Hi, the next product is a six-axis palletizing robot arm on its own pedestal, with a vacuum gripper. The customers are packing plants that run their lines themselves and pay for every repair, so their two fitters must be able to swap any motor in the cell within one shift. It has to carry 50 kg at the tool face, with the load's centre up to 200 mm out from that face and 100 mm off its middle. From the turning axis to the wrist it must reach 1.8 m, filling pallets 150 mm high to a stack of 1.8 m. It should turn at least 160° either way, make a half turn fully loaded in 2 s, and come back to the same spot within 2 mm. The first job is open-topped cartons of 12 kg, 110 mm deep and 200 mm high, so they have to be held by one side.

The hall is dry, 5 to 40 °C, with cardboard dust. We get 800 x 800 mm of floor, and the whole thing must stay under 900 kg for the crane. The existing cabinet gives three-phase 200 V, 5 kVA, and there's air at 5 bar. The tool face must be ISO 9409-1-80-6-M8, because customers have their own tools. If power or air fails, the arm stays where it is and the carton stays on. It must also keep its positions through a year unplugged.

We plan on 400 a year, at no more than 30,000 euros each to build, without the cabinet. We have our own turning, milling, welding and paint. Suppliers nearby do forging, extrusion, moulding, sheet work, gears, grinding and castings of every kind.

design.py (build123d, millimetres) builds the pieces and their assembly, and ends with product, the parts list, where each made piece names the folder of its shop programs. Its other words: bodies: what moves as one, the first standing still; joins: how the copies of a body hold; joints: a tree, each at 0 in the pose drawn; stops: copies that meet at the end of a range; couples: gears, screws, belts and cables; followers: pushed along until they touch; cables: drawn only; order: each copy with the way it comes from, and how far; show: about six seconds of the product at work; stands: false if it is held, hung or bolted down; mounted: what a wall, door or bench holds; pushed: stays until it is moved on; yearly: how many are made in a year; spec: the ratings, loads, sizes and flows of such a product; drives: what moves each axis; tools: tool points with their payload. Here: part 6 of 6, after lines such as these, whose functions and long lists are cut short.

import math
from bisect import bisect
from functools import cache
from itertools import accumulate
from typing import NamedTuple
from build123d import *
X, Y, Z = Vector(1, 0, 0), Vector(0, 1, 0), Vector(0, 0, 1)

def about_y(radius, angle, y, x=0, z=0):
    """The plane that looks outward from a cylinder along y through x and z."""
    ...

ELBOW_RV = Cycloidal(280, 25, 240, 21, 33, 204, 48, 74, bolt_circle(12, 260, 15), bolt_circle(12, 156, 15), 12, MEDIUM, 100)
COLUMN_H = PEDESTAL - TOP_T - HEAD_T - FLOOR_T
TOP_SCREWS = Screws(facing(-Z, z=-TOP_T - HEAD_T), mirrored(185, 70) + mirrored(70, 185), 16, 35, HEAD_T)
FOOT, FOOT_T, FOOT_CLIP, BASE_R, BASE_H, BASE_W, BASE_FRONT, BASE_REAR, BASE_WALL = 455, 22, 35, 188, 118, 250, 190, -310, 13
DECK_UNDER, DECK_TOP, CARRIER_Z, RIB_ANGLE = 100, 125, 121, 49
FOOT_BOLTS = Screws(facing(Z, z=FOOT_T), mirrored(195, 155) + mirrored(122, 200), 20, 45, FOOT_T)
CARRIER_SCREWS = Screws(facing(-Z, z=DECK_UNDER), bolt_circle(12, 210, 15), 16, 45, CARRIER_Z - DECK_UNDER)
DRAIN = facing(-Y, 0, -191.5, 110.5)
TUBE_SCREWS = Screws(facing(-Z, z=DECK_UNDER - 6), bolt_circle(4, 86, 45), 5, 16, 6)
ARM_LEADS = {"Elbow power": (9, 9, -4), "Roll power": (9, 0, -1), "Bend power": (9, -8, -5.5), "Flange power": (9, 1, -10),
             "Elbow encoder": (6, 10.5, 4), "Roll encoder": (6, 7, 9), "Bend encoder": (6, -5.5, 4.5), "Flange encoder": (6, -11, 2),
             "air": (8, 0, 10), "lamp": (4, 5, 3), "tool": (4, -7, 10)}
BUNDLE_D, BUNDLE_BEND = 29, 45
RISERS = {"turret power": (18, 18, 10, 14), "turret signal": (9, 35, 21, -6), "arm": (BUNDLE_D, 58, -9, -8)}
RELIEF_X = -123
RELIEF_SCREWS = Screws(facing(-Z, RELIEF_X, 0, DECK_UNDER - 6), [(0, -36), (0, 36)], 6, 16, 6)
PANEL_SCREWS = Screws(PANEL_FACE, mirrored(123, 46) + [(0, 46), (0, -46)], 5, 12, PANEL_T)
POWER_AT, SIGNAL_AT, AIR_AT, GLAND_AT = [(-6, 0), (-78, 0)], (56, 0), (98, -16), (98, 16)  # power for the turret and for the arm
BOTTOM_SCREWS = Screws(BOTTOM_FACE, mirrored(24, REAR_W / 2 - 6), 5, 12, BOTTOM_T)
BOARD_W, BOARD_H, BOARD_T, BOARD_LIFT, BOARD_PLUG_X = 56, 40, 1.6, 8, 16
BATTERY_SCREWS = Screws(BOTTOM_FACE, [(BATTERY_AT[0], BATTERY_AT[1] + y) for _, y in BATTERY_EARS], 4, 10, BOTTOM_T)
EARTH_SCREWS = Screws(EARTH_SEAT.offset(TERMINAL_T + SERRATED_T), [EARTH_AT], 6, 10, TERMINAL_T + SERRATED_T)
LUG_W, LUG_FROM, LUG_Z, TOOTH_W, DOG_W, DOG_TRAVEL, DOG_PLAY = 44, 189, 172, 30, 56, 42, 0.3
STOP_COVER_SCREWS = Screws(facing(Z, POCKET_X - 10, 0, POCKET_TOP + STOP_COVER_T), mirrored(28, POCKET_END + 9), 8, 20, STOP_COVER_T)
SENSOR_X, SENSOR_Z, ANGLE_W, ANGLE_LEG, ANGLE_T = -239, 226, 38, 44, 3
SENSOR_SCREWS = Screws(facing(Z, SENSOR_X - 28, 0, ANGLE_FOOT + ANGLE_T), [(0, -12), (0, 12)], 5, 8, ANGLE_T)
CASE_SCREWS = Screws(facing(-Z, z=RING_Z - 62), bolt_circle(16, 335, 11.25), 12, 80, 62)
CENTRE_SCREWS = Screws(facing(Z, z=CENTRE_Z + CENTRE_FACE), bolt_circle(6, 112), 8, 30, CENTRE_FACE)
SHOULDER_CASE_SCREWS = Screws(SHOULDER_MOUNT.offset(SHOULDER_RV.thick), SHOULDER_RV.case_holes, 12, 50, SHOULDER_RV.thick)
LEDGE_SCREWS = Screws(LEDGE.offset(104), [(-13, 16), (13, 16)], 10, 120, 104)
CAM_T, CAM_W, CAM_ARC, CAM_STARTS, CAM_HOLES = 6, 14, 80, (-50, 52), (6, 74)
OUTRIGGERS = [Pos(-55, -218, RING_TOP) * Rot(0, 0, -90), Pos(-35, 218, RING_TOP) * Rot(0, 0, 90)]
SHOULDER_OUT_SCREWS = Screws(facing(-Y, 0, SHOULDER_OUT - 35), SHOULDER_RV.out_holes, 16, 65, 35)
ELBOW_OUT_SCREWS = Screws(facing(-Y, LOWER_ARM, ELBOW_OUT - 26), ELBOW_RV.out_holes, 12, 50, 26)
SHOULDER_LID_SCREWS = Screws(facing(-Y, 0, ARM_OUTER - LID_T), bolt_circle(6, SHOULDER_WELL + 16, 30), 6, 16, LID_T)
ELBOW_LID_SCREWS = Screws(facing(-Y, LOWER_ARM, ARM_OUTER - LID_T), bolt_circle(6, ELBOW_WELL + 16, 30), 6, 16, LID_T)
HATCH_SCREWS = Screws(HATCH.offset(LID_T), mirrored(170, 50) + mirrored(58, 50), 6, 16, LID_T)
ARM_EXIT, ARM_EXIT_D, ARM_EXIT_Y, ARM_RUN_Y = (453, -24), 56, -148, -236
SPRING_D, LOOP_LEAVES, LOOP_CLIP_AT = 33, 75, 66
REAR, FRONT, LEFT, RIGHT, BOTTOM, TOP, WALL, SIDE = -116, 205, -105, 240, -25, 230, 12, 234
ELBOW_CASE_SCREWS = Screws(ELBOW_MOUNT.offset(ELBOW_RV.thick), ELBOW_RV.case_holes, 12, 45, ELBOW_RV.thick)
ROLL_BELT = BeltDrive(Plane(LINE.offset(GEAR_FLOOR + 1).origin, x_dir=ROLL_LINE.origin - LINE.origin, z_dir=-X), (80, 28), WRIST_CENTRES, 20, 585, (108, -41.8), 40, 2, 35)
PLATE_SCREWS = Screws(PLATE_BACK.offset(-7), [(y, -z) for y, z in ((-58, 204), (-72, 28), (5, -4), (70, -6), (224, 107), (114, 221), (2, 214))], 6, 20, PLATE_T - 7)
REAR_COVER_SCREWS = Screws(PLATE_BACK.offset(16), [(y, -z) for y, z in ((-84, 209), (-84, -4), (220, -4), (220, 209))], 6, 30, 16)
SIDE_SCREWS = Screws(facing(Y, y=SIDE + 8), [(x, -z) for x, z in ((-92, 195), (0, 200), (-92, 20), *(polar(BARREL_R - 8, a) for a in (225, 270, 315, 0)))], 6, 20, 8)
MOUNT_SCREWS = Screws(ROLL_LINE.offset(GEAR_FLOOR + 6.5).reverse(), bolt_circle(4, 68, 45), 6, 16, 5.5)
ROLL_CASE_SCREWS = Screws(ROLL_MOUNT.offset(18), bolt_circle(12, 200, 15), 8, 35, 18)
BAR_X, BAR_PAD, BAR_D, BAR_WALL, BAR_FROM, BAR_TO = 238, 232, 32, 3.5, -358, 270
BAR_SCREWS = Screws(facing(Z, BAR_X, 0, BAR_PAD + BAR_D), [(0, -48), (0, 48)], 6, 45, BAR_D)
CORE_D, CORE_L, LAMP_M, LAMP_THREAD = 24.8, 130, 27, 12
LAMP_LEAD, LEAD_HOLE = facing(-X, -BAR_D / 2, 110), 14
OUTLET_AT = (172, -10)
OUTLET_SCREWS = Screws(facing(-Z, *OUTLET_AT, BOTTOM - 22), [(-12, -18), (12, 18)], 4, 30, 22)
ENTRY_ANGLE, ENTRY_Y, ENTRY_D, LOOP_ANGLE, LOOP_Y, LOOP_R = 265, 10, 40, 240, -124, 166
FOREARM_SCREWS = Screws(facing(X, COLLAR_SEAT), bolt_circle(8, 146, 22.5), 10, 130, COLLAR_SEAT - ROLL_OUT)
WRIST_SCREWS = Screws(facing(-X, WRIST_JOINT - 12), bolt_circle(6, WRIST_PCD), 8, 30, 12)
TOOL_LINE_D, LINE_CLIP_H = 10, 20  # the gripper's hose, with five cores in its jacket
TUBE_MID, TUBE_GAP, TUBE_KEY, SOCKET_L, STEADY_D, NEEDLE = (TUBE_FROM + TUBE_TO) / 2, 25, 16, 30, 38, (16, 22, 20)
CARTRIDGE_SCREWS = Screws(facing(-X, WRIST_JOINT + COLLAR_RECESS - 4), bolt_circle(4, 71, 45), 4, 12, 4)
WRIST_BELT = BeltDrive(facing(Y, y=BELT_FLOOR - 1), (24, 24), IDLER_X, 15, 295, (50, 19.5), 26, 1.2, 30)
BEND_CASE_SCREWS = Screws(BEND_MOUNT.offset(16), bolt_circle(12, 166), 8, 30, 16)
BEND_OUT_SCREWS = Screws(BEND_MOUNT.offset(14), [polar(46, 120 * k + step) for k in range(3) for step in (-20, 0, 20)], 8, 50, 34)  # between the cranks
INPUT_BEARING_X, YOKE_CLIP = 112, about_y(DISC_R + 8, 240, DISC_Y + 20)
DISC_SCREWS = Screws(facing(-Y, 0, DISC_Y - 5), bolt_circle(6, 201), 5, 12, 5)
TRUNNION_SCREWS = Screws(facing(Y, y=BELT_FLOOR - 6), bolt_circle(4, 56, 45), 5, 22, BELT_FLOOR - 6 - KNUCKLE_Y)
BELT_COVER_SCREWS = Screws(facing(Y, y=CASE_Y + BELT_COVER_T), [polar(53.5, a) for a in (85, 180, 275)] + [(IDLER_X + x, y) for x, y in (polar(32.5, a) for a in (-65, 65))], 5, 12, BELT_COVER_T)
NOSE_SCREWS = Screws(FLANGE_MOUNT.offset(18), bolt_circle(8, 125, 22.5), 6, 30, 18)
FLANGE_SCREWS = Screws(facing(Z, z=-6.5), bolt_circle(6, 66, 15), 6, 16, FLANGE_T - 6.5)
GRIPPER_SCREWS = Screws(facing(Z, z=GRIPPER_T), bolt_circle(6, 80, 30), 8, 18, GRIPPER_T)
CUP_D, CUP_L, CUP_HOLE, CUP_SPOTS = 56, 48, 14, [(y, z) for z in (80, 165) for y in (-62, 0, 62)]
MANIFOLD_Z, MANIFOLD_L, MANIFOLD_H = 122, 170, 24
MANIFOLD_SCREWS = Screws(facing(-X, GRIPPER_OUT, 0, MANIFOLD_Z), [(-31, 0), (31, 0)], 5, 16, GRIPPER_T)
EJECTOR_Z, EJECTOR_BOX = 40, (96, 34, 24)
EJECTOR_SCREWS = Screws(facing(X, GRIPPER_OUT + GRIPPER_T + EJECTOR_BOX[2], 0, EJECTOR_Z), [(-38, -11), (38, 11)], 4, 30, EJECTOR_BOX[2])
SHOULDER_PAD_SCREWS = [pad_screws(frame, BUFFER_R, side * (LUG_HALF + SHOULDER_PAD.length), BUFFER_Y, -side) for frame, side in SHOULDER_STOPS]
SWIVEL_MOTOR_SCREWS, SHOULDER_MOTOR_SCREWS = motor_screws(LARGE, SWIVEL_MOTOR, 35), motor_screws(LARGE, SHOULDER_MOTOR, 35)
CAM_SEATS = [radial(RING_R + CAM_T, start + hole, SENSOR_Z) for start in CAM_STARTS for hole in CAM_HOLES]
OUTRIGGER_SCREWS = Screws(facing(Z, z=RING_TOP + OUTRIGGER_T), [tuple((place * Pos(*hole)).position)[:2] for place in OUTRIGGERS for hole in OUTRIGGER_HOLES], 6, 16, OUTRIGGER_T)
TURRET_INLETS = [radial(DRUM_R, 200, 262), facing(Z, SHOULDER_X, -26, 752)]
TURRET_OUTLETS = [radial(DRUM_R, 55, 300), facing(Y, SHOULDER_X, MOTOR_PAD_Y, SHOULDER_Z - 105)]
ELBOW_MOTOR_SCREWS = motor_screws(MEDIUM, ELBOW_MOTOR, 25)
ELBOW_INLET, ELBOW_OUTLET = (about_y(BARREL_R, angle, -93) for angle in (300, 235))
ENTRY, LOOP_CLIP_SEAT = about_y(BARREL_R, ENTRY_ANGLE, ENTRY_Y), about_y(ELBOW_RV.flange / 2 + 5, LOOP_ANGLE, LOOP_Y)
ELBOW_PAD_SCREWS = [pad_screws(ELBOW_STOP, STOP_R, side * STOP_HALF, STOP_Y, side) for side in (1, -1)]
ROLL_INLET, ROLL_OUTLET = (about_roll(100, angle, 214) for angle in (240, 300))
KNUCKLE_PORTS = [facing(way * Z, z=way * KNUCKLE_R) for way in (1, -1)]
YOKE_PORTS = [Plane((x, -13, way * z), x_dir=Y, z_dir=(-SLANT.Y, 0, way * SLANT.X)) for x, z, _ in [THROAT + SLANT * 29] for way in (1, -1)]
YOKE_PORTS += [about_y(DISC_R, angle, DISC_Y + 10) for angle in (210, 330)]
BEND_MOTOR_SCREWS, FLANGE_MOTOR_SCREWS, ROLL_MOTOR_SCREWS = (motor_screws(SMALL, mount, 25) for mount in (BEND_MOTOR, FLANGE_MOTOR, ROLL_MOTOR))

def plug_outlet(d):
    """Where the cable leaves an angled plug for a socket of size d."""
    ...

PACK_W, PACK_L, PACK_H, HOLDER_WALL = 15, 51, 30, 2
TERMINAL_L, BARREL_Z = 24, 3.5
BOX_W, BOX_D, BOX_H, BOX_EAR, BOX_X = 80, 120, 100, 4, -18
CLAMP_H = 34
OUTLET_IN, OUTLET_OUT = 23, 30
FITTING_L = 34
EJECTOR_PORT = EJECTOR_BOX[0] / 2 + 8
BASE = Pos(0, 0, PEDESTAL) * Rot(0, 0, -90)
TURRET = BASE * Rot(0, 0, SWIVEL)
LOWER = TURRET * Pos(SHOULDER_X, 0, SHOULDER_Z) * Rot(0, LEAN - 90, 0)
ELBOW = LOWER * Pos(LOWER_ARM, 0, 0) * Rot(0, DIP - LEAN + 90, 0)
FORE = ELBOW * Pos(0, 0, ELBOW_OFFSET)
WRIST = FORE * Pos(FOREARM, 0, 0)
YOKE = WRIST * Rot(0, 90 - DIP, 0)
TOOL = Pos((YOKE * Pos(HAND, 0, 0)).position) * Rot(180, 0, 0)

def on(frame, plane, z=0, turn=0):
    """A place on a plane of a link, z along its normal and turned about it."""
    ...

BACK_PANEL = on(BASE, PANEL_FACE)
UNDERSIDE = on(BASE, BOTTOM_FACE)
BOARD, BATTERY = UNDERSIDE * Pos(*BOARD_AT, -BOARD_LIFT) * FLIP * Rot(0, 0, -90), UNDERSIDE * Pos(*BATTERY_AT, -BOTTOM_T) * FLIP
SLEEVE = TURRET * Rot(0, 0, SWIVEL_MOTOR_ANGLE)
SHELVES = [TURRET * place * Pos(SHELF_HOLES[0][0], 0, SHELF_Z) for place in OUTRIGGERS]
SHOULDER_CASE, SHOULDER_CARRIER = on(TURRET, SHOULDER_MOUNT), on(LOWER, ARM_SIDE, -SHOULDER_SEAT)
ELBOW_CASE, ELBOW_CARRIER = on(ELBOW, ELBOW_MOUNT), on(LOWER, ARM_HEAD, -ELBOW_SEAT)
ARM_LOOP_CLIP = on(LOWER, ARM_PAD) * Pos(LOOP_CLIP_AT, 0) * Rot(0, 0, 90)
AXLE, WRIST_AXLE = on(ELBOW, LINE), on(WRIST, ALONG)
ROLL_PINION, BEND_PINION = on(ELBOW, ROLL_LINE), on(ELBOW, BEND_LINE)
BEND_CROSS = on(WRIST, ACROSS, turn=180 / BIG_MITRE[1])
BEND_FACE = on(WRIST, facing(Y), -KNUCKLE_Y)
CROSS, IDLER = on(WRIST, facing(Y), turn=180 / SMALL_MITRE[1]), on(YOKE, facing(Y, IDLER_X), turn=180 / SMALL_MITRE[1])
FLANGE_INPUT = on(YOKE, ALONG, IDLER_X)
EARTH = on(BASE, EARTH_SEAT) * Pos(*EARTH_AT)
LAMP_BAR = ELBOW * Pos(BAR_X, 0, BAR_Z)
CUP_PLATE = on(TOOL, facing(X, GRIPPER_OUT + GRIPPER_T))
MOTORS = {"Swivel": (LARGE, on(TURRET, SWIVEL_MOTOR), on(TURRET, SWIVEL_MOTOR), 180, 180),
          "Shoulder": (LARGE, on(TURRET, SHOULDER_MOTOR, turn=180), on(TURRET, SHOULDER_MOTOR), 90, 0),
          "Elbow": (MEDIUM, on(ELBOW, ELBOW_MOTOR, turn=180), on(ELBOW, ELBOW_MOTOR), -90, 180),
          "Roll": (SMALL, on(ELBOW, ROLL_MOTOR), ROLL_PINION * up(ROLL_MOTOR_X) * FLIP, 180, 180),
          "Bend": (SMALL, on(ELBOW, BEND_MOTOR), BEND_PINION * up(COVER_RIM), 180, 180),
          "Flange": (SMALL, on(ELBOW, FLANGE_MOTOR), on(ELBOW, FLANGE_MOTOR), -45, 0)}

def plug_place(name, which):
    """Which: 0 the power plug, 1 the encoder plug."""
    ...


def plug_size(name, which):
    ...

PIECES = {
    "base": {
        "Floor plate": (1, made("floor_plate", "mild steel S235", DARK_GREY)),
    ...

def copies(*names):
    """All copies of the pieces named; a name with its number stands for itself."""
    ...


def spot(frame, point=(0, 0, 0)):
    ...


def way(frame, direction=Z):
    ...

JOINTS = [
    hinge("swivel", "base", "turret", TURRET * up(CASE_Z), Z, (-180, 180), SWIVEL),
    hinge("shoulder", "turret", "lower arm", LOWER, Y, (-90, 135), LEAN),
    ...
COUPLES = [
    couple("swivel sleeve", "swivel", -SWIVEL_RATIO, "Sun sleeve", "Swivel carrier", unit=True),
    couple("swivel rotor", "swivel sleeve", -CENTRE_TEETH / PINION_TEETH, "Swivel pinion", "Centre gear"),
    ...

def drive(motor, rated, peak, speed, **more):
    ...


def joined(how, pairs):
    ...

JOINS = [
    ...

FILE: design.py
    *joined("press", [
        ("Foot dowel", "Top plate"), ("Foot diamond pin", "Top plate"), ("Motor plate dowel", "Elbow housing"), ("Gripper dowel", "Tool flange"), ("Standoff", "Bottom cover"), ("Bar plug", "Lamp bar"),
        ("Swivel carrier dowel", "Base"), ("Shoulder carrier dowel", "Shoulder carrier"), ("Elbow carrier dowel", "Elbow carrier"), ("Forearm dowel", "Roll output"), ("Wrist dowel", "Forearm"),
        ("Tool flange dowel", "Flange output"), ("Gripper pilot", "Gripper bracket"),
        ("Lamp lead grommet", "Lamp bar"), ("Elbow grommet", "Elbow housing"), ("Arm grommet", "Lower arm"), ("Cable tube grommet", "Cable tube"),
        ("Cable tube seal", "Turret"), ("Roll sleeve seal", "Elbow housing"), ("Flange seal", "Nose cap"),
        ("Cross shaft seal", "Trunnion"), ("Idler shaft seal", "Yoke"), ("Cartridge seal", "Cartridge"), ("Pinion seal", "Bend pinion shaft"), ("Needle bearing", "Tube sleeve")]),
    # No bearing is tight on both rings: the press bears on the tight one, and the other slides into place with retaining compound
    *(join for name, housing, shaft, outer, inner in [
        ("Sleeve", "Turret", "Sun sleeve", "glue", "press"), ("Roll pinion", "Roll motor mount", "Roll pinion shaft", "glue", "press"), ("Roll shaft", "Elbow housing", "Roll shaft", "glue", "press"),
        ("Bend hub", "Motor plate", "Bend hub", "glue", "press"), ("Cartridge rear", "Cartridge", "Bend pinion shaft", "glue", "glue"), ("Cartridge front", "Cartridge", "Bend pinion shaft", "glue", "press"),
        ("Pinion rear", "Bend pinion shaft", "Flange pinion shaft", "glue", "press"), ("Pinion front", "Bend pinion shaft", "Flange pinion shaft", "press", "glue"),
        ("Support", "Yoke", "Trunnion", "glue", "press"), ("Cross shaft", "Trunnion", "Cross shaft", "glue", "press"), ("Idler shaft", "Yoke", "Idler shaft", "glue", "press"),
        ("Roll sleeve", "Elbow housing", "Roll sun sleeve", "glue", "press"), ("Bend near", "Bend output", "Bend cross shaft", "glue", "press"), ("Bend far", "Bend output", "Bend cross shaft", "press", "glue"),
        ("Flange near", "Yoke", "Flange input shaft", "glue", "press"), ("Flange far", "Flange output", "Flange input shaft", "glue", "press")]
      for join in joined(outer, [(f"{name} bearing outer ring", housing)]) + joined(inner, [(f"{name} bearing inner ring", shaft)])),
    # Retaining compound; the mitre gears are keyed too, and their thrust holds them to their shims
    *joined("glue", [("Bend tube", "Tube sleeve"), ("Bend tube-2", "Bend pinion shaft"), ("Flange input shaft", "Flange wave generator"),
                     ("Roll pulley", "Roll shaft"), ("Roll shaft", "Roll sun sleeve"), ("Bend pulley", "Bend hub"), ("Flange shaft key", "Flange shaft"),
                     ("Bend mitre pinion", "Bend pinion shaft"), ("Flange mitre pinion", "Flange pinion shaft"), ("Bend mitre gear", "Bend cross shaft"),
                     ("Cross mitre gear", "Cross shaft"), ("Idler mitre gear", "Idler shaft"), ("Flange mitre gear", "Flange input shaft")]),
    *([key, f"Bend tube-{k // 2 + 1}", "glue"] for k, key in enumerate(copies("Bend tube key"))),
    # p6 in H7 can come out at no interference, so the pins that sit in through holes are pressed in with retaining compound
    *joined("glue", [("Wrist dowel", "Forearm"), ("Gripper dowel", "Tool flange")]),
    ["Bar core-1", "Lamp bar-1", "glue"],  # epoxy
    ["Battery-1", "Battery clip-1", "clamp"],
    *joined("snap", [("Grommet", "Shoulder lid"), ("Roll pinion circlip", "Roll pinion shaft"), ("Bend pinion circlip", "Bend pinion shaft"), ("Bend shaft circlip", "Bend cross shaft"),
                     ("Cross pulley circlip", "Cross shaft"), ("Idler pulley circlip", "Idler shaft"), ("Cross shaft bore circlip", "Trunnion"), ("Idler shaft bore circlip", "Yoke")]),
]


# ---------------------------------------------------------------- cables and hoses

class Corner(NamedTuple):
    body: str
    place: Vector
    radius: float = 0


def at(body, frame, *points):
    return [Corner(body, (frame * Pos(*point)).position) for point in points]


def from_plug(body, motor, which, straight):
    outlet = plug_outlet(plug_size(motor, which))
    return at(body, plug_place(motor, which), outlet, outlet + X * straight)


def headings_of(corners):
    return [(b.place - a.place).normalized() for a, b in zip(corners, corners[1:])]


def cable(d, corners, finish="black rubber"):
    """A run through corners, each rounded to its own radius or to BEND diameters."""
    def point(body, place, heading):
        return [body, [round(v, 1) for v in place], [round(v, 3) for v in heading]]

    headings = headings_of(corners)
    through = [point(*corners[0][:2], headings[0])]
    for (body, corner, radius), before, after in zip(corners[1:], headings, headings[1:]):
        reach = (radius or BEND * d) * math.tan(math.radians(before.get_angle(after) / 2))
        through += [point(body, corner - before * reach, before), point(body, corner + after * reach, after)] if reach > 1 else [point(body, corner, after)]
    return {"d": d, "finish": finish, "through": [*through, point(*corners[-1][:2], headings[-1])]}


def up_the_tube(name, y, z, high):
    """From a socket's back through the cord grip and up the swivel axis, where the lead twists."""
    _, low, x_in_tube, y_in_tube = RISERS[name]
    return [*at("base", BASE, (SOCKET_BACK, y, z), (-265, y, z), (RELIEF_X - 34, y_in_tube, low), (x_in_tube, y_in_tube, low), (x_in_tube, y_in_tube, DECK_UNDER + 10)),
            *at("turret", TURRET, (x_in_tube, y_in_tube, high))]


def in_housing(*points):
    return at("elbow housing", ELBOW, *points)


def bent(radius, corners):
    return [corner._replace(radius=radius) for corner in corners]


def in_the_bundle(name):
    """The corners of a lead that keeps its place in the arm's bundle, and so bends about the bundle's own centres."""
    headings, corners, (_, y, x) = headings_of(BUNDLE), [], ARM_LEADS[name]
    offset = (ELBOW * Pos(x, y, 0)).position - ELBOW.position
    for (body, place, radius), before, after in reversed(list(zip(BUNDLE, headings[:1] + headings, headings + headings[-1:]))):
        mitre, inward = before + after, after * before.dot(after) - before
        radius -= offset.dot(inward.normalized()) if inward.length > 0.01 else 0
        offset -= after * (offset.dot(mitre) / after.dot(mitre))
        corners.append(Corner(body, place + offset, radius))
        offset -= before * offset.dot(before)
    return corners[::-1]


def arm_lead(name, socket, early, *on_to, finish="black rubber"):
    """From its place (x, y, z) on a socket's back along the bundle, which it leaves so many corners early, and on to its end."""
    corners = in_the_bundle(name)
    start = at("base", BASE, socket, (-268, *socket[1:]))
    return cable(ARM_LEADS[name][0], [*start, *corners[:len(corners) - early], *on_to], finish)


def motor_lead(motor, which, socket, early, points, straight):
    name = f"{motor} {('power', 'encoder')[which]}"
    return arm_lead(name, (SOCKET_BACK, *socket), early, *in_housing(*points), *from_plug("elbow housing", motor, which, straight)[::-1])


BEND, BLUE_HOSE, SOCKET_BACK = 3.2, "#2f62b0 plastic", BASE_REAR + 19
# The arm's bundle goes from the clamp on the turret in along the shoulder axis and through the lower arm. Between arm and housing it is a loop 925 long, which unwinds
# from the elbow reducer; its radius stays over 85 through the whole range, 8 diameters for the thickest lead
LOOP_BEND, LOOP_HIGH, LOOP_APEX = 140, LOOP_R - ELBOW_RV.flange / 2 - 5, (452, 196)
LOOP = [*at("lower arm", ARM_LOOP_CLIP, *((0, y, LOOP_Y - ARM_EXIT_Y) for y in (8, -385))), *in_housing(about_y(*LOOP_APEX, LOOP_Y).origin),
        *at("elbow housing", on(ELBOW, LOOP_CLIP_SEAT), *((0, y, LOOP_HIGH) for y in (-225, 8)))]
_, ARM_LOW, *ARM_RISER = RISERS["arm"]
BUNDLE = [*bent(BUNDLE_BEND, [*at("base", BASE, (RELIEF_X - 34, ARM_RISER[1], ARM_LOW), (*ARM_RISER, ARM_LOW), (*ARM_RISER, DECK_UNDER + 10)),
                              *at("turret", TURRET, (*ARM_RISER, 420), (-88, -76, 418)), *at("turret", SHELVES[0], (-62, 0, CLAMP_H / 2), (112, 0, CLAMP_H / 2)),
                              *at("lower arm", LOWER, (0, -380, 0), (0, ARM_RUN_Y, 0), (220, ARM_RUN_Y, ARM_EXIT[1]), *((ARM_EXIT[0], y, ARM_EXIT[1]) for y in (ARM_RUN_Y, LOOP_Y)))]),
          *bent(LOOP_BEND, LOOP[1:-1]),
          *bent(BUNDLE_BEND, in_housing(about_y(LOOP_R / math.cos(math.radians(ENTRY_ANGLE - LOOP_ANGLE)), ENTRY_ANGLE, LOOP_Y).origin, ENTRY.offset(64).origin, ENTRY.offset(-40).origin,
                                        (94, ENTRY_Y, -62), (94, ENTRY_Y, 4)))]
OUTLET_Z = BOTTOM - OUTLET_SCREWS.grip / 2


def coiled(body, frame, start, axis, first, second, quarters):
    """A spring coil of the tool line, wound along axis in a square that first and second span from its corner start."""
    side, corners = 2 * BEND * TOOL_LINE_D + 2, [Vector(), first, first + second, second]
    return at(body, frame, *(Vector(start) + corners[k % 4] * side + axis * (k * (TOOL_LINE_D + 2) / 4) for k in range(quarters + 1)))


# Supply, all from the controller's cabinet (three-phase 200 V, 5 kVA), which holds the breaker and a fuse for each rail,
# and whose two-channel stop circuit opens the contactors and drops the brakes:
#   motor rails, 200 V, one amplifier each: swivel and shoulder 25 A (75 A peak) by the power socket, the turret power cable, the junction box and their 14 mm leads;
#     elbow 12 A (30 A peak), roll, bend and flange 5 A (15 A peak) by the arm power socket and a 9 mm lead each
#   earth: from the power socket to the lug in the base, and in each power lead to the motor's frame, which earths the casting that it is screwed to;
#     the cables in the lower arm are sheathed, and only air, 24 V and shafts pass the roll
#   brake rail, 24 V 5 A: a switched pair for each of the six brakes, in the same cables and plugs
#   encoder rail, 5 V 2 A, with a serial pair each: by the turret signal cable, the junction box and 6 mm leads (swivel, shoulder), or from the signal socket by a 6 mm lead each (the other four)
#   backup rail, 3.6 V 0.3 mA: battery, battery board, signal socket, and on with the encoder rail
#   signal rail, 24 V 1 A: zone sensor to an input by its 4 mm lead; from the signal socket, the lamp from an output by its 4 mm lead, and by the tool lead and
#     the tool line the ejector's suction and blow-off valves from two outputs and its vacuum switch to an input, without which no carton is lifted
#   air, 5 bar: inlet, 8 mm hose, tool outlet, tool line, ejector; vacuum from there to the manifold and the six cups. Without power the ejector goes on sucking,
#     and without air its non-return valve keeps the vacuum
# The leads in the swivel tube are loosely laid torsion cables that lie untwisted at mid travel. The tool line's three coils pay out for roll, bend and flange
# Each lead is drawn through with its contacts crimped on, and they are pushed into the plug's shell afterwards
# Grommets, clips and clamps are drawn as they sit when closed on their leads
BOX_FRONT, BOX_BACK = (OUTRIGGERS[1].position.X + side * BOX_W / 2 for side in (1, -1))
CABLES = [
    cable(18, [*up_the_tube("turret power", POWER_AT[0][0], 50, 420), *at("turret", TURRET, (72, 130, 420), (72, 222, 396), (BOX_FRONT, 222, 396))]),
    cable(9, [*up_the_tube("turret signal", SIGNAL_AT[0], 51, 394), *at("turret", TURRET, (54, 140, 394), (44, 210, 356), (BOX_FRONT, 210, 356))]),
    cable(14, [*from_plug("turret", "Swivel", 0, 56), *at("turret", TURRET, (-135, 250, 360), (BOX_BACK, 250, 360))]),
    cable(6, [*from_plug("turret", "Swivel", 1, 80), *at("turret", TURRET, (-105, 290, 390), (BOX_BACK, 290, 390))]),
    cable(14, [*from_plug("turret", "Shoulder", 0, 52), *at("turret", TURRET, (80, 254, 348), (BOX_FRONT, 254, 348))]),
    cable(6, [*from_plug("turret", "Shoulder", 1, 60), *at("turret", TURRET, (40, 290, 380), (BOX_FRONT, 290, 380))]),
    motor_lead("Elbow", 0, (-74, 71), 3, [(-12, 19, -89.5)], 26),
    motor_lead("Elbow", 1, (49, 69), 3, [(-4, 21, -94), (38, 90, -88)], 22),
    motor_lead("Roll", 0, (-66, 58), 0, [(104, 20, 62.3)], 60),
    motor_lead("Roll", 1, (60, 71), 0, [(164, 30, 52), (166, 66, 85.8)], 30),
    motor_lead("Bend", 0, (-74, 47), 0, [(92, -52, 56), (92, -52, 192), (-14, 42, 192), (-166, 42, 192)], 44),
    motor_lead("Bend", 1, (59, 63), 0, [(113, -50, 54), (113, -50, 205), (-8, 42, 205), (-186, 42, 205)], 36),
    motor_lead("Flange", 0, (-91, 67), 0, [(82, -40, 62), (80, -54, 90), (78, -54, 192), (-22, 26, 192), (-146, 26, 192)], 18),
    motor_lead("Flange", 1, (49, 54), 0, [(103, -52, 50), (103, -52, 205), (-22, 26, 205), (-180, 26, 205), (-216, 42, 200)], 24),
    arm_lead("lamp", (SOCKET_BACK, 47, 59), 0, *in_housing((140, 44, 66), (150, 80, 66), (192, 92, 70)),
             *at("elbow housing", LAMP_BAR, (-42, LAMP_LEAD.origin.Y, 0), (0, LAMP_LEAD.origin.Y, 0), (0, BAR_TO - LAMP_THREAD, 0))),
    arm_lead("tool", (SOCKET_BACK, 67, 56), 3, *in_housing((OUTLET_AT[0], -52, -150), (OUTLET_AT[0], -52, OUTLET_Z - 10))),
    arm_lead("air", (BASE_REAR + 9, AIR_AT[0], 60 - AIR_AT[1]), 3, *in_housing((*OUTLET_AT, -150), (*OUTLET_AT, OUTLET_Z - OUTLET_IN)), finish=BLUE_HOSE),
    cable(SPRING_D, bent(LOOP_BEND, LOOP), "black plastic"),
    cable(5, [*at("base", EARTH, (TERMINAL_L, 0, BARREL_Z)), *at("base", BASE, (-270, POWER_AT[0][0], 78), (SOCKET_BACK, POWER_AT[0][0], 78))], "#9cb82c plastic"),
    cable(4, at("base", BASE, (SENSOR_X - 30, 0, SENSOR_Z), (-350, 0, SENSOR_Z), (-355, GLAND_AT[0], 60 - GLAND_AT[1]), (-268, GLAND_AT[0], 60 - GLAND_AT[1]), (-268, SIGNAL_AT[0] + 10, 62), (SOCKET_BACK, SIGNAL_AT[0] + 10, 62))),
    cable(3, [*at("base", BATTERY, (0, PACK_L / 2, 27), (0, PACK_L / 2 + 24, 27)), *at("base", BOARD, (BOARD_PLUG_X, 0, 30), (BOARD_PLUG_X, 0, BOARD_T))]),
    cable(3, [*at("base", BOARD, (-BOARD_PLUG_X, 0, BOARD_T), (-BOARD_PLUG_X, 0, 28)), *at("base", BASE, (-276, SIGNAL_AT[0] + 10, 52), (SOCKET_BACK, SIGNAL_AT[0] + 10, 52))]),
    cable(TOOL_LINE_D, [*in_housing((OUTLET_AT[0] + OUTLET_OUT, OUTLET_AT[1], OUTLET_Z)), *coiled("elbow housing", ELBOW, (250, OUTLET_AT[1], OUTLET_Z), X, -Y, -Z, 16),
                        *at("forearm", FORE, (370, -10, -140), (450, -50, -95), (560, -80, -5), (612, -42, 56), (655, 18, 70), (722, 74, 0), (798, 74, 0), (794, 62, -76)),
                        *coiled("forearm", FORE, (794, -4, -78), -Y, -Z, X, 10), *at("yoke", YOKE, *(YOKE_CLIP.from_local_coords((y, 0, LINE_CLIP_H)) for y in (42, -10))),
                        *coiled("yoke", YOKE, (-64, -126, -117), X, -Z, Y, 19),
                        *at("yoke", YOKE, (4, -126, -117), (45, -126, 80), (90, -55, 122), (122, 30, 108)),
                        *at("flange", CUP_PLATE, (104, -16, EJECTOR_BOX[2] / 2), (104, EJECTOR_Z, EJECTOR_BOX[2] / 2), (EJECTOR_PORT, EJECTOR_Z, EJECTOR_BOX[2] / 2))], BLUE_HOSE),
    cable(8, at("flange", CUP_PLATE, (-EJECTOR_PORT, EJECTOR_Z, EJECTOR_BOX[2] / 2), (-114, EJECTOR_Z, EJECTOR_BOX[2] / 2), (-114, MANIFOLD_Z, 18), (-MANIFOLD_L / 2, MANIFOLD_Z, 18)), BLUE_HOSE),
    *(cable(6, at("flange", CUP_PLATE, (port, MANIFOLD_Z, FITTING_L), (port, MANIFOLD_Z, 70), (y, z, 70), (y, z, FITTING_L)), BLUE_HOSE)
      for y, z in CUP_SPOTS for port in [y + math.copysign(8, z - MANIFOLD_Z)]),
]


# ---------------------------------------------------------------- order of assembly

def first(*names):
    return {"put": copies(*names)}


def put(names, frame, direction, travel):
    return {"put": copies(*([names] if isinstance(names, str) else names)), "from": way(frame, direction), "travel": travel}


def led(name, frame, *moves):
    """A way in of several straight moves, from its place outward."""
    return {"put": copies(name), "path": [way(frame, move) for move in moves]}


def fasten(name, frame, screws):
    return put(name, frame * screws.seat.location, Z, screws.length + 5)


def led_in(name, frame, screws, out=150):
    """Screws or washers that come in from the side, each in front of its own hole."""
    return [led(f"{name}-{k + 1}", frame * screws.seat.location, Z * (screws.length + 5), Vector(*point).normalized() * out) for k, point in enumerate(screws.points)]


def group(name, *steps):
    return {"group": name, "steps": list(steps)}


def fitted(name, frame, ports):
    """Nipples or plugs, each along its own port."""
    return [put(f"{name}-{k + 1}", on(frame, port), Z, 10) for k, port in enumerate(ports)]


def padded(name, frame, seats):
    """Buffers and their screws, each along its own face."""
    return [put(f"{name} {part}-{k + 1}", on(frame, screws.seat), Z, travel) for k, screws in enumerate(seats) for part, travel in (("buffer", 10), ("buffer screw", 80))]


def belted(name, frame, belt):
    """An endless belt goes on slack together with its second pulley, and the roller tightens it"""
    return [{"put": copies(f"{name}belt".capitalize()), "in_place": "wound"}, put([f"{name}roller hub".capitalize(), f"{name}roller".capitalize()], on(frame, belt.plane), Z, 35),
            fasten(f"{name}roller screw with thread lock".capitalize(), frame, belt.screws)]


def rings(name):
    return [f"{name} bearing outer ring", f"{name} bearing inner ring"]

def motor_parts(name):
    return [f"{name} {part}" for part in ("stator", "brake", "encoder", "rotor")]


def motor_group(name, *more):
    return group(f"{name} motor", first(*motor_parts(name)), put(f"{name} motor O-ring", MOTORS[name][1], Z, 60), *more)


def plugs_of(name):
    return [put(f"{name} {kind} plug", plug_place(name, which), Z, 12) for which, kind in enumerate(("power", "encoder"))]


def cycloidal(name, case, frame, screws):
    """Reducer, then motor, then the screw that draws the input gear onto the motor's shaft."""
    return [group(f"{name} reducer", first(f"{name} case", f"{name} carrier", f"{name} input gear"), put(f"{name} carrier dowel", case, Z, 15),
                  put(f"{name} case O-ring", case, -Z, 60), put(f"{name} carrier O-ring", case, Z, 10)),
            put(f"@{name} reducer", case, Z, 130), fasten(f"{name} case screw", frame, screws[0]),
            motor_group(name), put(f"@{name} motor", case, -Z, 300), fasten(f"{name} motor screw", frame, screws[1]), put(f"{name} input screw with thread lock", case, Z, 160)]


def wrist_shaft(name, frame, travel):
    """A cross shaft with its mitre gear and bearing goes in from the belt's side; the key follows the seal."""
    return [group(f"{name} spindle", first(f"{name} shaft"), put(f"{name} gear shim", frame, -Z, 20), put(f"{name} mitre key", frame, X, 10), put(f"{name} mitre gear", frame, -Z, 20), put(rings(f"{name} shaft"), frame, Z, 60)),
            put(f"@{name} spindle", frame, Z, travel), put(f"{name} shaft bore circlip", frame, Z, 45), put(f"{name} shaft seal", frame, Z, 40), led(f"{name} pulley key", frame, X * 5, Z * 30),
            put(f"{name} pulley", frame, Z, 40), put(f"{name} pulley circlip", frame, Z, 10)]


def half_tube(number, side):
    keys = [f"Bend tube key-{2 * number - k}" for k in (1, 0)]
    return [group(f"half tube {number}", first(f"Bend tube-{number}"), put(keys, AXLE, X, 10)), put(f"@half tube {number}", AXLE, side, SOCKET_L + 5)]


ORDER = [
    first("Floor plate"), put("Column", BASE, Z, 30), put("Gusset", BASE, Z, COLUMN_H + 10), put("Head plate", BASE, Z, 30),
    put("Top plate", BASE, Z, 30), *led_in("Top plate screw", BASE, TOP_SCREWS, 250), put(["Foot dowel", "Foot diamond pin"], BASE, Z, 30),
    group("swivel unit", first("Turret"), put("Cable tube seal", TURRET, -Z, 160),
          group("swivel reducer", first("Swivel case", "Swivel carrier", "Sun sleeve"), put("Swivel case O-ring", TURRET, Z, 140), put("Swivel carrier O-ring", BASE, -Z, 10),
                put("Centre gear", SLEEVE, Z, 60), fasten("Centre gear screw with thread lock", SLEEVE, CENTRE_SCREWS), put(rings("Sleeve"), TURRET, Z, 20)),
          put("@swivel reducer", TURRET, -Z, 150), fasten("Swivel case screw", TURRET, CASE_SCREWS),
          group("foot", first("Base"), *fitted("Swivel drain plug", BASE, [DRAIN]), put("Swivel carrier dowel", BASE, Z, 15), put(["Stop dog", "Swivel buffer"], BASE, Z, 75), put("Stop cover", BASE, Z, 10), fasten("Stop cover screw", BASE, STOP_COVER_SCREWS),
                put("Earth terminal", EARTH, Z, 40), put("Earth washer", EARTH, Z, 40), fasten("Earth screw", BASE, EARTH_SCREWS)),
          put("@foot", BASE, -Z, 80), fasten("Swivel carrier screw", BASE, CARRIER_SCREWS),
          group("tube", first("Cable tube"), put("Cable tube O-ring", BASE, Z, 260), put("Cable tube grommet-1", BASE, -Z, 15)), put("@tube", BASE, -Z, 380), fasten("Cable tube screw", BASE, TUBE_SCREWS),
          put("Cable tube grommet-2", BASE, Z, 15), put("Cord grip", BASE, -Z, 110), fasten("Cord grip screw", BASE, RELIEF_SCREWS),
          group("connector panel", first("Connector plate"), put(["Power socket", "Arm power socket", "Signal socket", "Air inlet", "Sensor gland"], BACK_PANEL, Z, 30),
                put(["Power socket nut", "Signal socket nut", "Air inlet nut", "Sensor gland nut"], BACK_PANEL, -Z, 30)),
          put("@connector panel", BACK_PANEL, Z, 50), fasten("Connector plate screw", BASE, PANEL_SCREWS),
          group("battery tray", first("Bottom cover"), put("Standoff", UNDERSIDE, Z, 12), put(["Battery board", "Battery clip"], UNDERSIDE, -Z, 30),
                put("Board screw", BOARD, Z, 10), fasten("Battery clip screw", BASE, BATTERY_SCREWS), put("Battery", UNDERSIDE, -Z, 30)),
          put("@battery tray", UNDERSIDE, Z, 40), fasten("Bottom cover screw", BASE, BOTTOM_SCREWS),
          *(put(f"Zone cam-{k + 1}", TURRET * Rot(0, 0, start + CAM_ARC / 2), X, 40) for k, start in enumerate(CAM_STARTS)),
          *(put(f"Zone cam screw with thread lock-{k + 1}", on(TURRET, seat), Z, 15) for k, seat in enumerate(CAM_SEATS)),
          group("sensor", first("Sensor angle"), put("Zone sensor", BASE, -X, 30), put("Sensor nut-1", BASE, -X, 30), put("Sensor nut-2", BASE, X, 20)),
          put("@sensor", BASE, -X, 80), fasten("Sensor angle screw", BASE, SENSOR_SCREWS)),
    put("@swivel unit", BASE, Z, 40), *(led(f"Foot bolt-{k + 1}", BASE, Z * 48, Vector(*point) * 0.6) for k, point in enumerate(FOOT_BOLTS.points)),
    motor_group("Swivel", *(put(name, MOTORS["Swivel"][1], Z, 80) for name in ("Swivel pinion", "Pinion washer", "Pinion screw with thread lock"))),
    put("@Swivel motor", TURRET, Z, 130), fasten("Swivel motor screw", TURRET, SWIVEL_MOTOR_SCREWS), *plugs_of("Swivel"),
    put("Outrigger", TURRET, Z, 10), fasten("Outrigger screw", TURRET, OUTRIGGER_SCREWS), put(["Harness clamp", "Junction box"], TURRET, Z, 10), put("Harness clamp screw", TURRET, Z, 45), put("Junction box screw", TURRET, Z, BOX_H + 10),
    *fitted("Turret grease nipple", TURRET, TURRET_INLETS), *fitted("Turret grease plug", TURRET, TURRET_OUTLETS),
    *cycloidal("Shoulder", SHOULDER_CASE, TURRET, (SHOULDER_CASE_SCREWS, SHOULDER_MOTOR_SCREWS)), *plugs_of("Shoulder"),
    *padded("Shoulder", TURRET, SHOULDER_PAD_SCREWS),
    put("Lifting block", TURRET, Y, 10), fasten("Lifting block screw", TURRET, LEDGE_SCREWS), put("Eyebolt", TURRET, Z, 35),
    put("Lower arm", LOWER, -Y, 60), put("Shoulder carrier washer", LOWER, -Y, 10), fasten("Shoulder carrier screw", LOWER, SHOULDER_OUT_SCREWS),
    put("Arm clip", LOWER, -Y, 130), put(["Arm grommet", "Arm loop clip"], LOWER, Y, 20), put("Arm eyebolt", LOWER, Z, 35),
    group("upper arm", first("Elbow housing"),
          *cycloidal("Elbow", ELBOW_CASE, ELBOW, (ELBOW_CASE_SCREWS, ELBOW_MOTOR_SCREWS)), *(led(f"Elbow {kind} plug", ELBOW, Z * -10, Y * 200) for kind in ("power", "encoder")),
          *padded("Elbow", ELBOW, ELBOW_PAD_SCREWS),
          *fitted("Elbow grease nipple", ELBOW, [ELBOW_INLET]), *fitted("Elbow grease plug", ELBOW, [ELBOW_OUTLET]),
          *fitted("Roll grease nipple", ELBOW, [ROLL_INLET]), *fitted("Roll grease plug", ELBOW, [ROLL_OUTLET]),
          put("Elbow grommet", on(ELBOW, ENTRY), Z, 20), put("Loop clip", on(ELBOW, LOOP_CLIP_SEAT), Z, 15),
          group("roll drive", first("Roll motor mount"), put(rings("Roll pinion"), AXLE, -Z, 20),
                group("roll pinion", first("Roll pinion shaft"), put("Roll pinion key-2", ROLL_PINION, X, 10)), put("@roll pinion", AXLE, Z, 150),
                group("Roll motor", first(*motor_parts("Roll")), put("Roll coupling", AXLE, -Z, 30), put("Roll set screw with thread lock", ROLL_PINION, -X, 10)),
                put("@Roll motor", AXLE, Z, 60), fasten("Roll motor screw", ELBOW, ROLL_MOTOR_SCREWS), *plugs_of("Roll")),
          led("@roll drive", ELBOW, X * 17, Y * 17, X * 32, Y * 165), fasten("Mount screw", ELBOW, MOUNT_SCREWS),
          led("Roll pinion key-1", ROLL_PINION, X * 5, Z * -40), put("Roll motor pulley", AXLE, -Z, 40), put("Roll pinion circlip", AXLE, -Z, 15),
          group("roll input", first("Roll shaft"), put(rings("Roll shaft"), AXLE, Z, 290), put(["Roll pulley key", "Roll sleeve key"], AXLE, X, 10), put("Roll pulley", AXLE, -Z, 25)),
          put("@roll input", AXLE, -Z, 330), *belted("Roll ", ELBOW, ROLL_BELT),
          put("Roll sleeve seal", AXLE, Z, 75), group("roll reducer", first("Roll case", "Roll output", "Roll sun sleeve"), put("Forearm dowel", AXLE, Z, 15), put(rings("Roll sleeve"), AXLE, -Z, 35), put("Roll case O-ring", AXLE, -Z, 40)),
          put("@roll reducer", AXLE, Z, 90), fasten("Roll case screw", ELBOW, ROLL_CASE_SCREWS),
          put("Tool outlet", ELBOW, -Z, 10), fasten("Tool outlet screw", ELBOW, OUTLET_SCREWS)),
    put("@upper arm", ELBOW, Y, 60), put("Elbow carrier washer", LOWER, -Y, 10), fasten("Elbow carrier screw", LOWER, ELBOW_OUT_SCREWS),
    put("Forearm", AXLE, Z, 20), *led_in("Forearm washer", FORE, FOREARM_SCREWS), *led_in("Forearm screw", FORE, FOREARM_SCREWS),
    put(["Forearm drain plug", "Pad screw"], FORE, Z, 10), put("Forearm clip", FORE, Y, 15), put("Wrist dowel", AXLE, Z, 15),
    group("wrist", first("Wrist housing"), *fitted("Wrist grease plug", WRIST, KNUCKLE_PORTS),
          group("yoke", first("Yoke"), *fitted("Yoke grease plug", YOKE, YOKE_PORTS), *fitted("Yoke clip", YOKE, [YOKE_CLIP])), put("@yoke", YOKE, X, 180),
          group("bend reducer", first("Bend case", "Bend output"), put("Bend case O-ring", BEND_FACE, Z, 20), put(["Bend output O-ring", "Bend screw O-ring"], BEND_FACE, Z, 10), put(rings("Bend far"), BEND_CROSS, Z, 25),
                group("bend spindle", first("Bend cross shaft"), put(rings("Bend near"), BEND_CROSS, Z, 60), put("Bend gear shim", BEND_CROSS, -Z, 20), put("Bend mitre key", BEND_CROSS, X, 10), put("Bend mitre gear", BEND_CROSS, -Z, 20)),
                put("@bend spindle", BEND_CROSS, -Z, 60), put("Bend input key", BEND_CROSS, X, 10), put("Bend input gear", BEND_CROSS, Z, 20), put("Bend shaft circlip", BEND_CROSS, Z, 10)),
          put("@bend reducer", WRIST, -Y, 90), fasten("Bend case screw", YOKE, BEND_CASE_SCREWS), fasten("Bend output screw", WRIST, BEND_OUT_SCREWS),
          put("Disc cover", YOKE, -Y, 10), fasten("Disc cover screw", YOKE, DISC_SCREWS),
          group("trunnion", first("Trunnion"), put("Trunnion O-ring", WRIST, -Y, 15)), put("@trunnion", WRIST, Y, 70), fasten("Trunnion screw", WRIST, TRUNNION_SCREWS), put(rings("Support"), WRIST, Y, 45),
          group("flange spindle", first("Flange input shaft"), put(rings("Flange near"), FLANGE_INPUT, -Z, 30), put("Flange gear shim", FLANGE_INPUT, -Z, 20), put(["Flange mitre key", "Flange generator key"], FLANGE_INPUT, X, 10),
                put("Flange mitre gear", FLANGE_INPUT, -Z, 20), put("Flange wave generator", FLANGE_INPUT, Z, 35), put(rings("Flange far"), FLANGE_INPUT, Z, 15)),
          put("@flange spindle", YOKE, X, 40), group("flange reducer", first("Flange case", "Flange output"), put("Tool flange dowel", TOOL, Z, 10)), put("@flange reducer", YOKE, X, 40),
          group("nose", first("Nose cap"), put("Flange seal", YOKE, X, 15)), put("@nose", YOKE, X, 45), fasten("Nose screw", YOKE, NOSE_SCREWS),
          put("Tool flange", TOOL, Z, 15), fasten("Tool flange screw", TOOL, FLANGE_SCREWS), put("Gripper dowel", TOOL, Z, 15),
          *wrist_shaft("Idler", IDLER, 90), *wrist_shaft("Cross", CROSS, 90),
          *belted("", YOKE, WRIST_BELT),
          put("Belt cover", YOKE, Y, 10), fasten("Belt cover screw", YOKE, BELT_COVER_SCREWS),
          group("pinion cartridge", first("Bend pinion shaft"), put("Pinion seal", AXLE, Z, 15), put(rings("Pinion front"), AXLE, Z, 15), put(rings("Cartridge front"), AXLE, -Z, 160),
                group("cartridge", first("Cartridge"), put("Cartridge seal", AXLE, Z, 20), put("Cartridge O-ring", AXLE, Z, 120)), put("@cartridge", AXLE, -Z, 160), put(rings("Cartridge rear"), AXLE, -Z, 20),
                put("Bend pinion circlip", AXLE, -Z, 15), put("Bend pinion shim", AXLE, Z, 20), put("Bend pinion key", AXLE, X, 10), put("Bend mitre pinion", AXLE, Z, 20),
                group("flange pinion", first("Flange pinion shaft"), put(rings("Pinion rear"), AXLE, Z, 110), put("Front coupling key", AXLE, X, 10), put("Front coupling", AXLE, -Z, 30),
                      group("flange shaft", first("Flange shaft"), put("Flange shaft key-2", AXLE, X, 10)), put("@flange shaft", AXLE, -Z, 30), put("Front set screw with thread lock", AXLE, -X, 10)),
                put("@flange pinion", AXLE, -Z, 195), put("Flange pinion shim", AXLE, Z, 20), put("Flange pinion key", AXLE, X, 10), put("Flange mitre pinion", AXLE, Z, 20),
                group("bend line", first("Tube sleeve"), put("Needle bearing", AXLE, Z, 60), *half_tube(1, -Z), *half_tube(2, Z)), put("@bend line", AXLE, -Z, 970), put("Flange shaft key-1", AXLE, X, 10)),
          put("@pinion cartridge", AXLE, -Z, 175), fasten("Cartridge screw", WRIST, CARTRIDGE_SCREWS)),
    put("@wrist", AXLE, Z, 970), *led_in("Wrist washer", WRIST, WRIST_SCREWS), *led_in("Wrist screw", WRIST, WRIST_SCREWS),
    # The hub's cone finds the bend tube, which is seen and turned through the flange motor's seat; that motor goes on last, and comes off first when the wrist is changed
    group("bend drive", first("Motor plate"),
          group("bend input", first("Bend hub"), put("Bend pulley key", AXLE, X, 10), put("Bend pulley", AXLE, -Z, 25), put(rings("Bend hub"), AXLE, -Z, 15)), put("@bend input", AXLE, Z, 60),
          group("Bend motor", first(*motor_parts("Bend")), *(put(name, AXLE, Z, 30) for name in ("Bend motor pulley", "Bend pulley washer", "Bend pulley screw with thread lock"))),
          put("@Bend motor", AXLE, -Z, 50), fasten("Bend motor screw", ELBOW, BEND_MOTOR_SCREWS), put(["Bend roller stud", "Bend roller"], AXLE, Z, 35),
          put("Bend roller washer", AXLE, -Z, 15), put("Bend roller nut with thread lock", AXLE, -Z, 15), {"put": copies("Bend belt"), "in_place": "wound"}),
    put("Motor plate dowel", AXLE, -Z, 15), put("@bend drive", AXLE, -Z, 90), fasten("Motor plate screw", ELBOW, PLATE_SCREWS),
    group("Flange motor", first(*motor_parts("Flange")), put("Rear coupling", AXLE, Z, 30), put("Rear set screw with thread lock", AXLE, -X, 10)),
    put("@Flange motor", AXLE, -Z, 70), fasten("Flange motor screw", ELBOW, FLANGE_MOTOR_SCREWS), *plugs_of("Bend"), *plugs_of("Flange"),
    group("shoulder lid", first("Shoulder lid"), put("Grommet", LOWER, -Y, 10)), put(["@shoulder lid"], LOWER, -Y, 10), put(["Elbow lid", "Arm cover"], LOWER, -Y, 10),
    fasten("Shoulder lid screw", LOWER, SHOULDER_LID_SCREWS), fasten("Elbow lid screw", LOWER, ELBOW_LID_SCREWS), fasten("Arm cover screw", LOWER, HATCH_SCREWS),
    put("Side cover", ELBOW, Y, 10), fasten("Side cover screw", ELBOW, SIDE_SCREWS), put("Rear cover", ELBOW, -X, 170), fasten("Rear cover screw", ELBOW, REAR_COVER_SCREWS),
    group("lamp bar", first("Lamp bar"), put("Bar core", ELBOW, Y, 340), put("Lamp lead grommet", ELBOW, -X, 10)), put("@lamp bar", ELBOW, Z, 10), fasten("Lamp bar screw with thread lock", ELBOW, BAR_SCREWS), put("Lamp", ELBOW, Y, 20), put("Bar plug", ELBOW, -Y, 20),
    group("gripper", first("Gripper bracket"), put("Gripper pilot", TOOL, -Z, 10)), put("@gripper", TOOL, Z, 15), fasten("Gripper screw", TOOL, GRIPPER_SCREWS), put("Manifold", CUP_PLATE, Z, 10), fasten("Manifold screw", TOOL, MANIFOLD_SCREWS),
    put("Suction cup", CUP_PLATE, -Z, 25), put(["Cup fitting", "Ejector"], CUP_PLATE, Z, 20), fasten("Ejector screw", TOOL, EJECTOR_SCREWS),
]


def level(swivel, shoulder, elbow, flange, seconds, roll=0):
    """A move that keeps the gripper upright."""
    return {"move": {"swivel": swivel, "shoulder": shoulder, "elbow": elbow, "roll": roll, "bend": elbow - shoulder, "flange": flange}, "seconds": seconds}


product = {
    "name": "Six-axis palletizing robot arm on a pedestal",
    "yearly": 400,
    "pieces": {name: piece for pieces in PIECES.values() for name, (_, piece) in pieces.items()},
    "bodies": {body: copies(*pieces) for body, pieces in PIECES.items()},
    "joins": JOINS,
    "joints": JOINTS,
    "couples": COUPLES,
    "stops": [{"joint": "stop dog", "at": side * DOG_TRAVEL, "between": ["Stop dog-1", pad]} for side, pad in zip((1, -1), copies("Swivel buffer"))],
    "followers": [{"joint": "stop dog", "between": ["Stop dog-1", "Turret-1"], "pushed": True}],
    "drives": [drive("Swivel", 1960, 4900, 170), drive("Shoulder", 3050, 7800, 170), drive("Elbow", 1370, 3900, 170), drive("Roll", 370, 940, 250),
               drive("Bend", 268, 675, 250, **{"with": "roll"}), drive("Flange", 153, 395, 350, **{"with": "roll"})],
    # The payload is the flange's. This gripper's cups hold a carton of 14 kg and 130 deep by its side: it peels with 9 N m, and the upper row resists 20 N m at -40 kPa
    "tools": [{"on": "Tool flange-1", "at": spot(TOOL), "payload_kg": 50}],
    "cables": CABLES,
    "order": ORDER,
    "show": [level(0, -30, -8, 0, 0.8), level(-90, -30, -8, -90, 1), level(-90, -12, -14, -90, 0.5), level(-90, -45, 0, -90, 0.6),
             level(95, -45, 0, 95, 1.4), level(95, -5, 4, 180, 0.7), level(0, -30, -8, 0, 1, roll=40), level(0, 0, 0, 0, 0.7)],
    "stands": False,
    "mounted": ["Floor plate-1"],
    # 550 kg for the arm, and an estimate of 250 kg for the pedestal and 7 kg for the gripper
    "spec": {"grams": 807000, "volts": 200, "watts": 5000, "mates": [["Tool flange-1", "PCD 80"]],
             "flows": [{"of": "air", "bar": 5, "in": spot(BACK_PANEL, (*AIR_AT, 14)), "out": spot(CUP_PLATE, (0, EJECTOR_Z, EJECTOR_BOX[2] / 2)), "bore": 4}]},
}
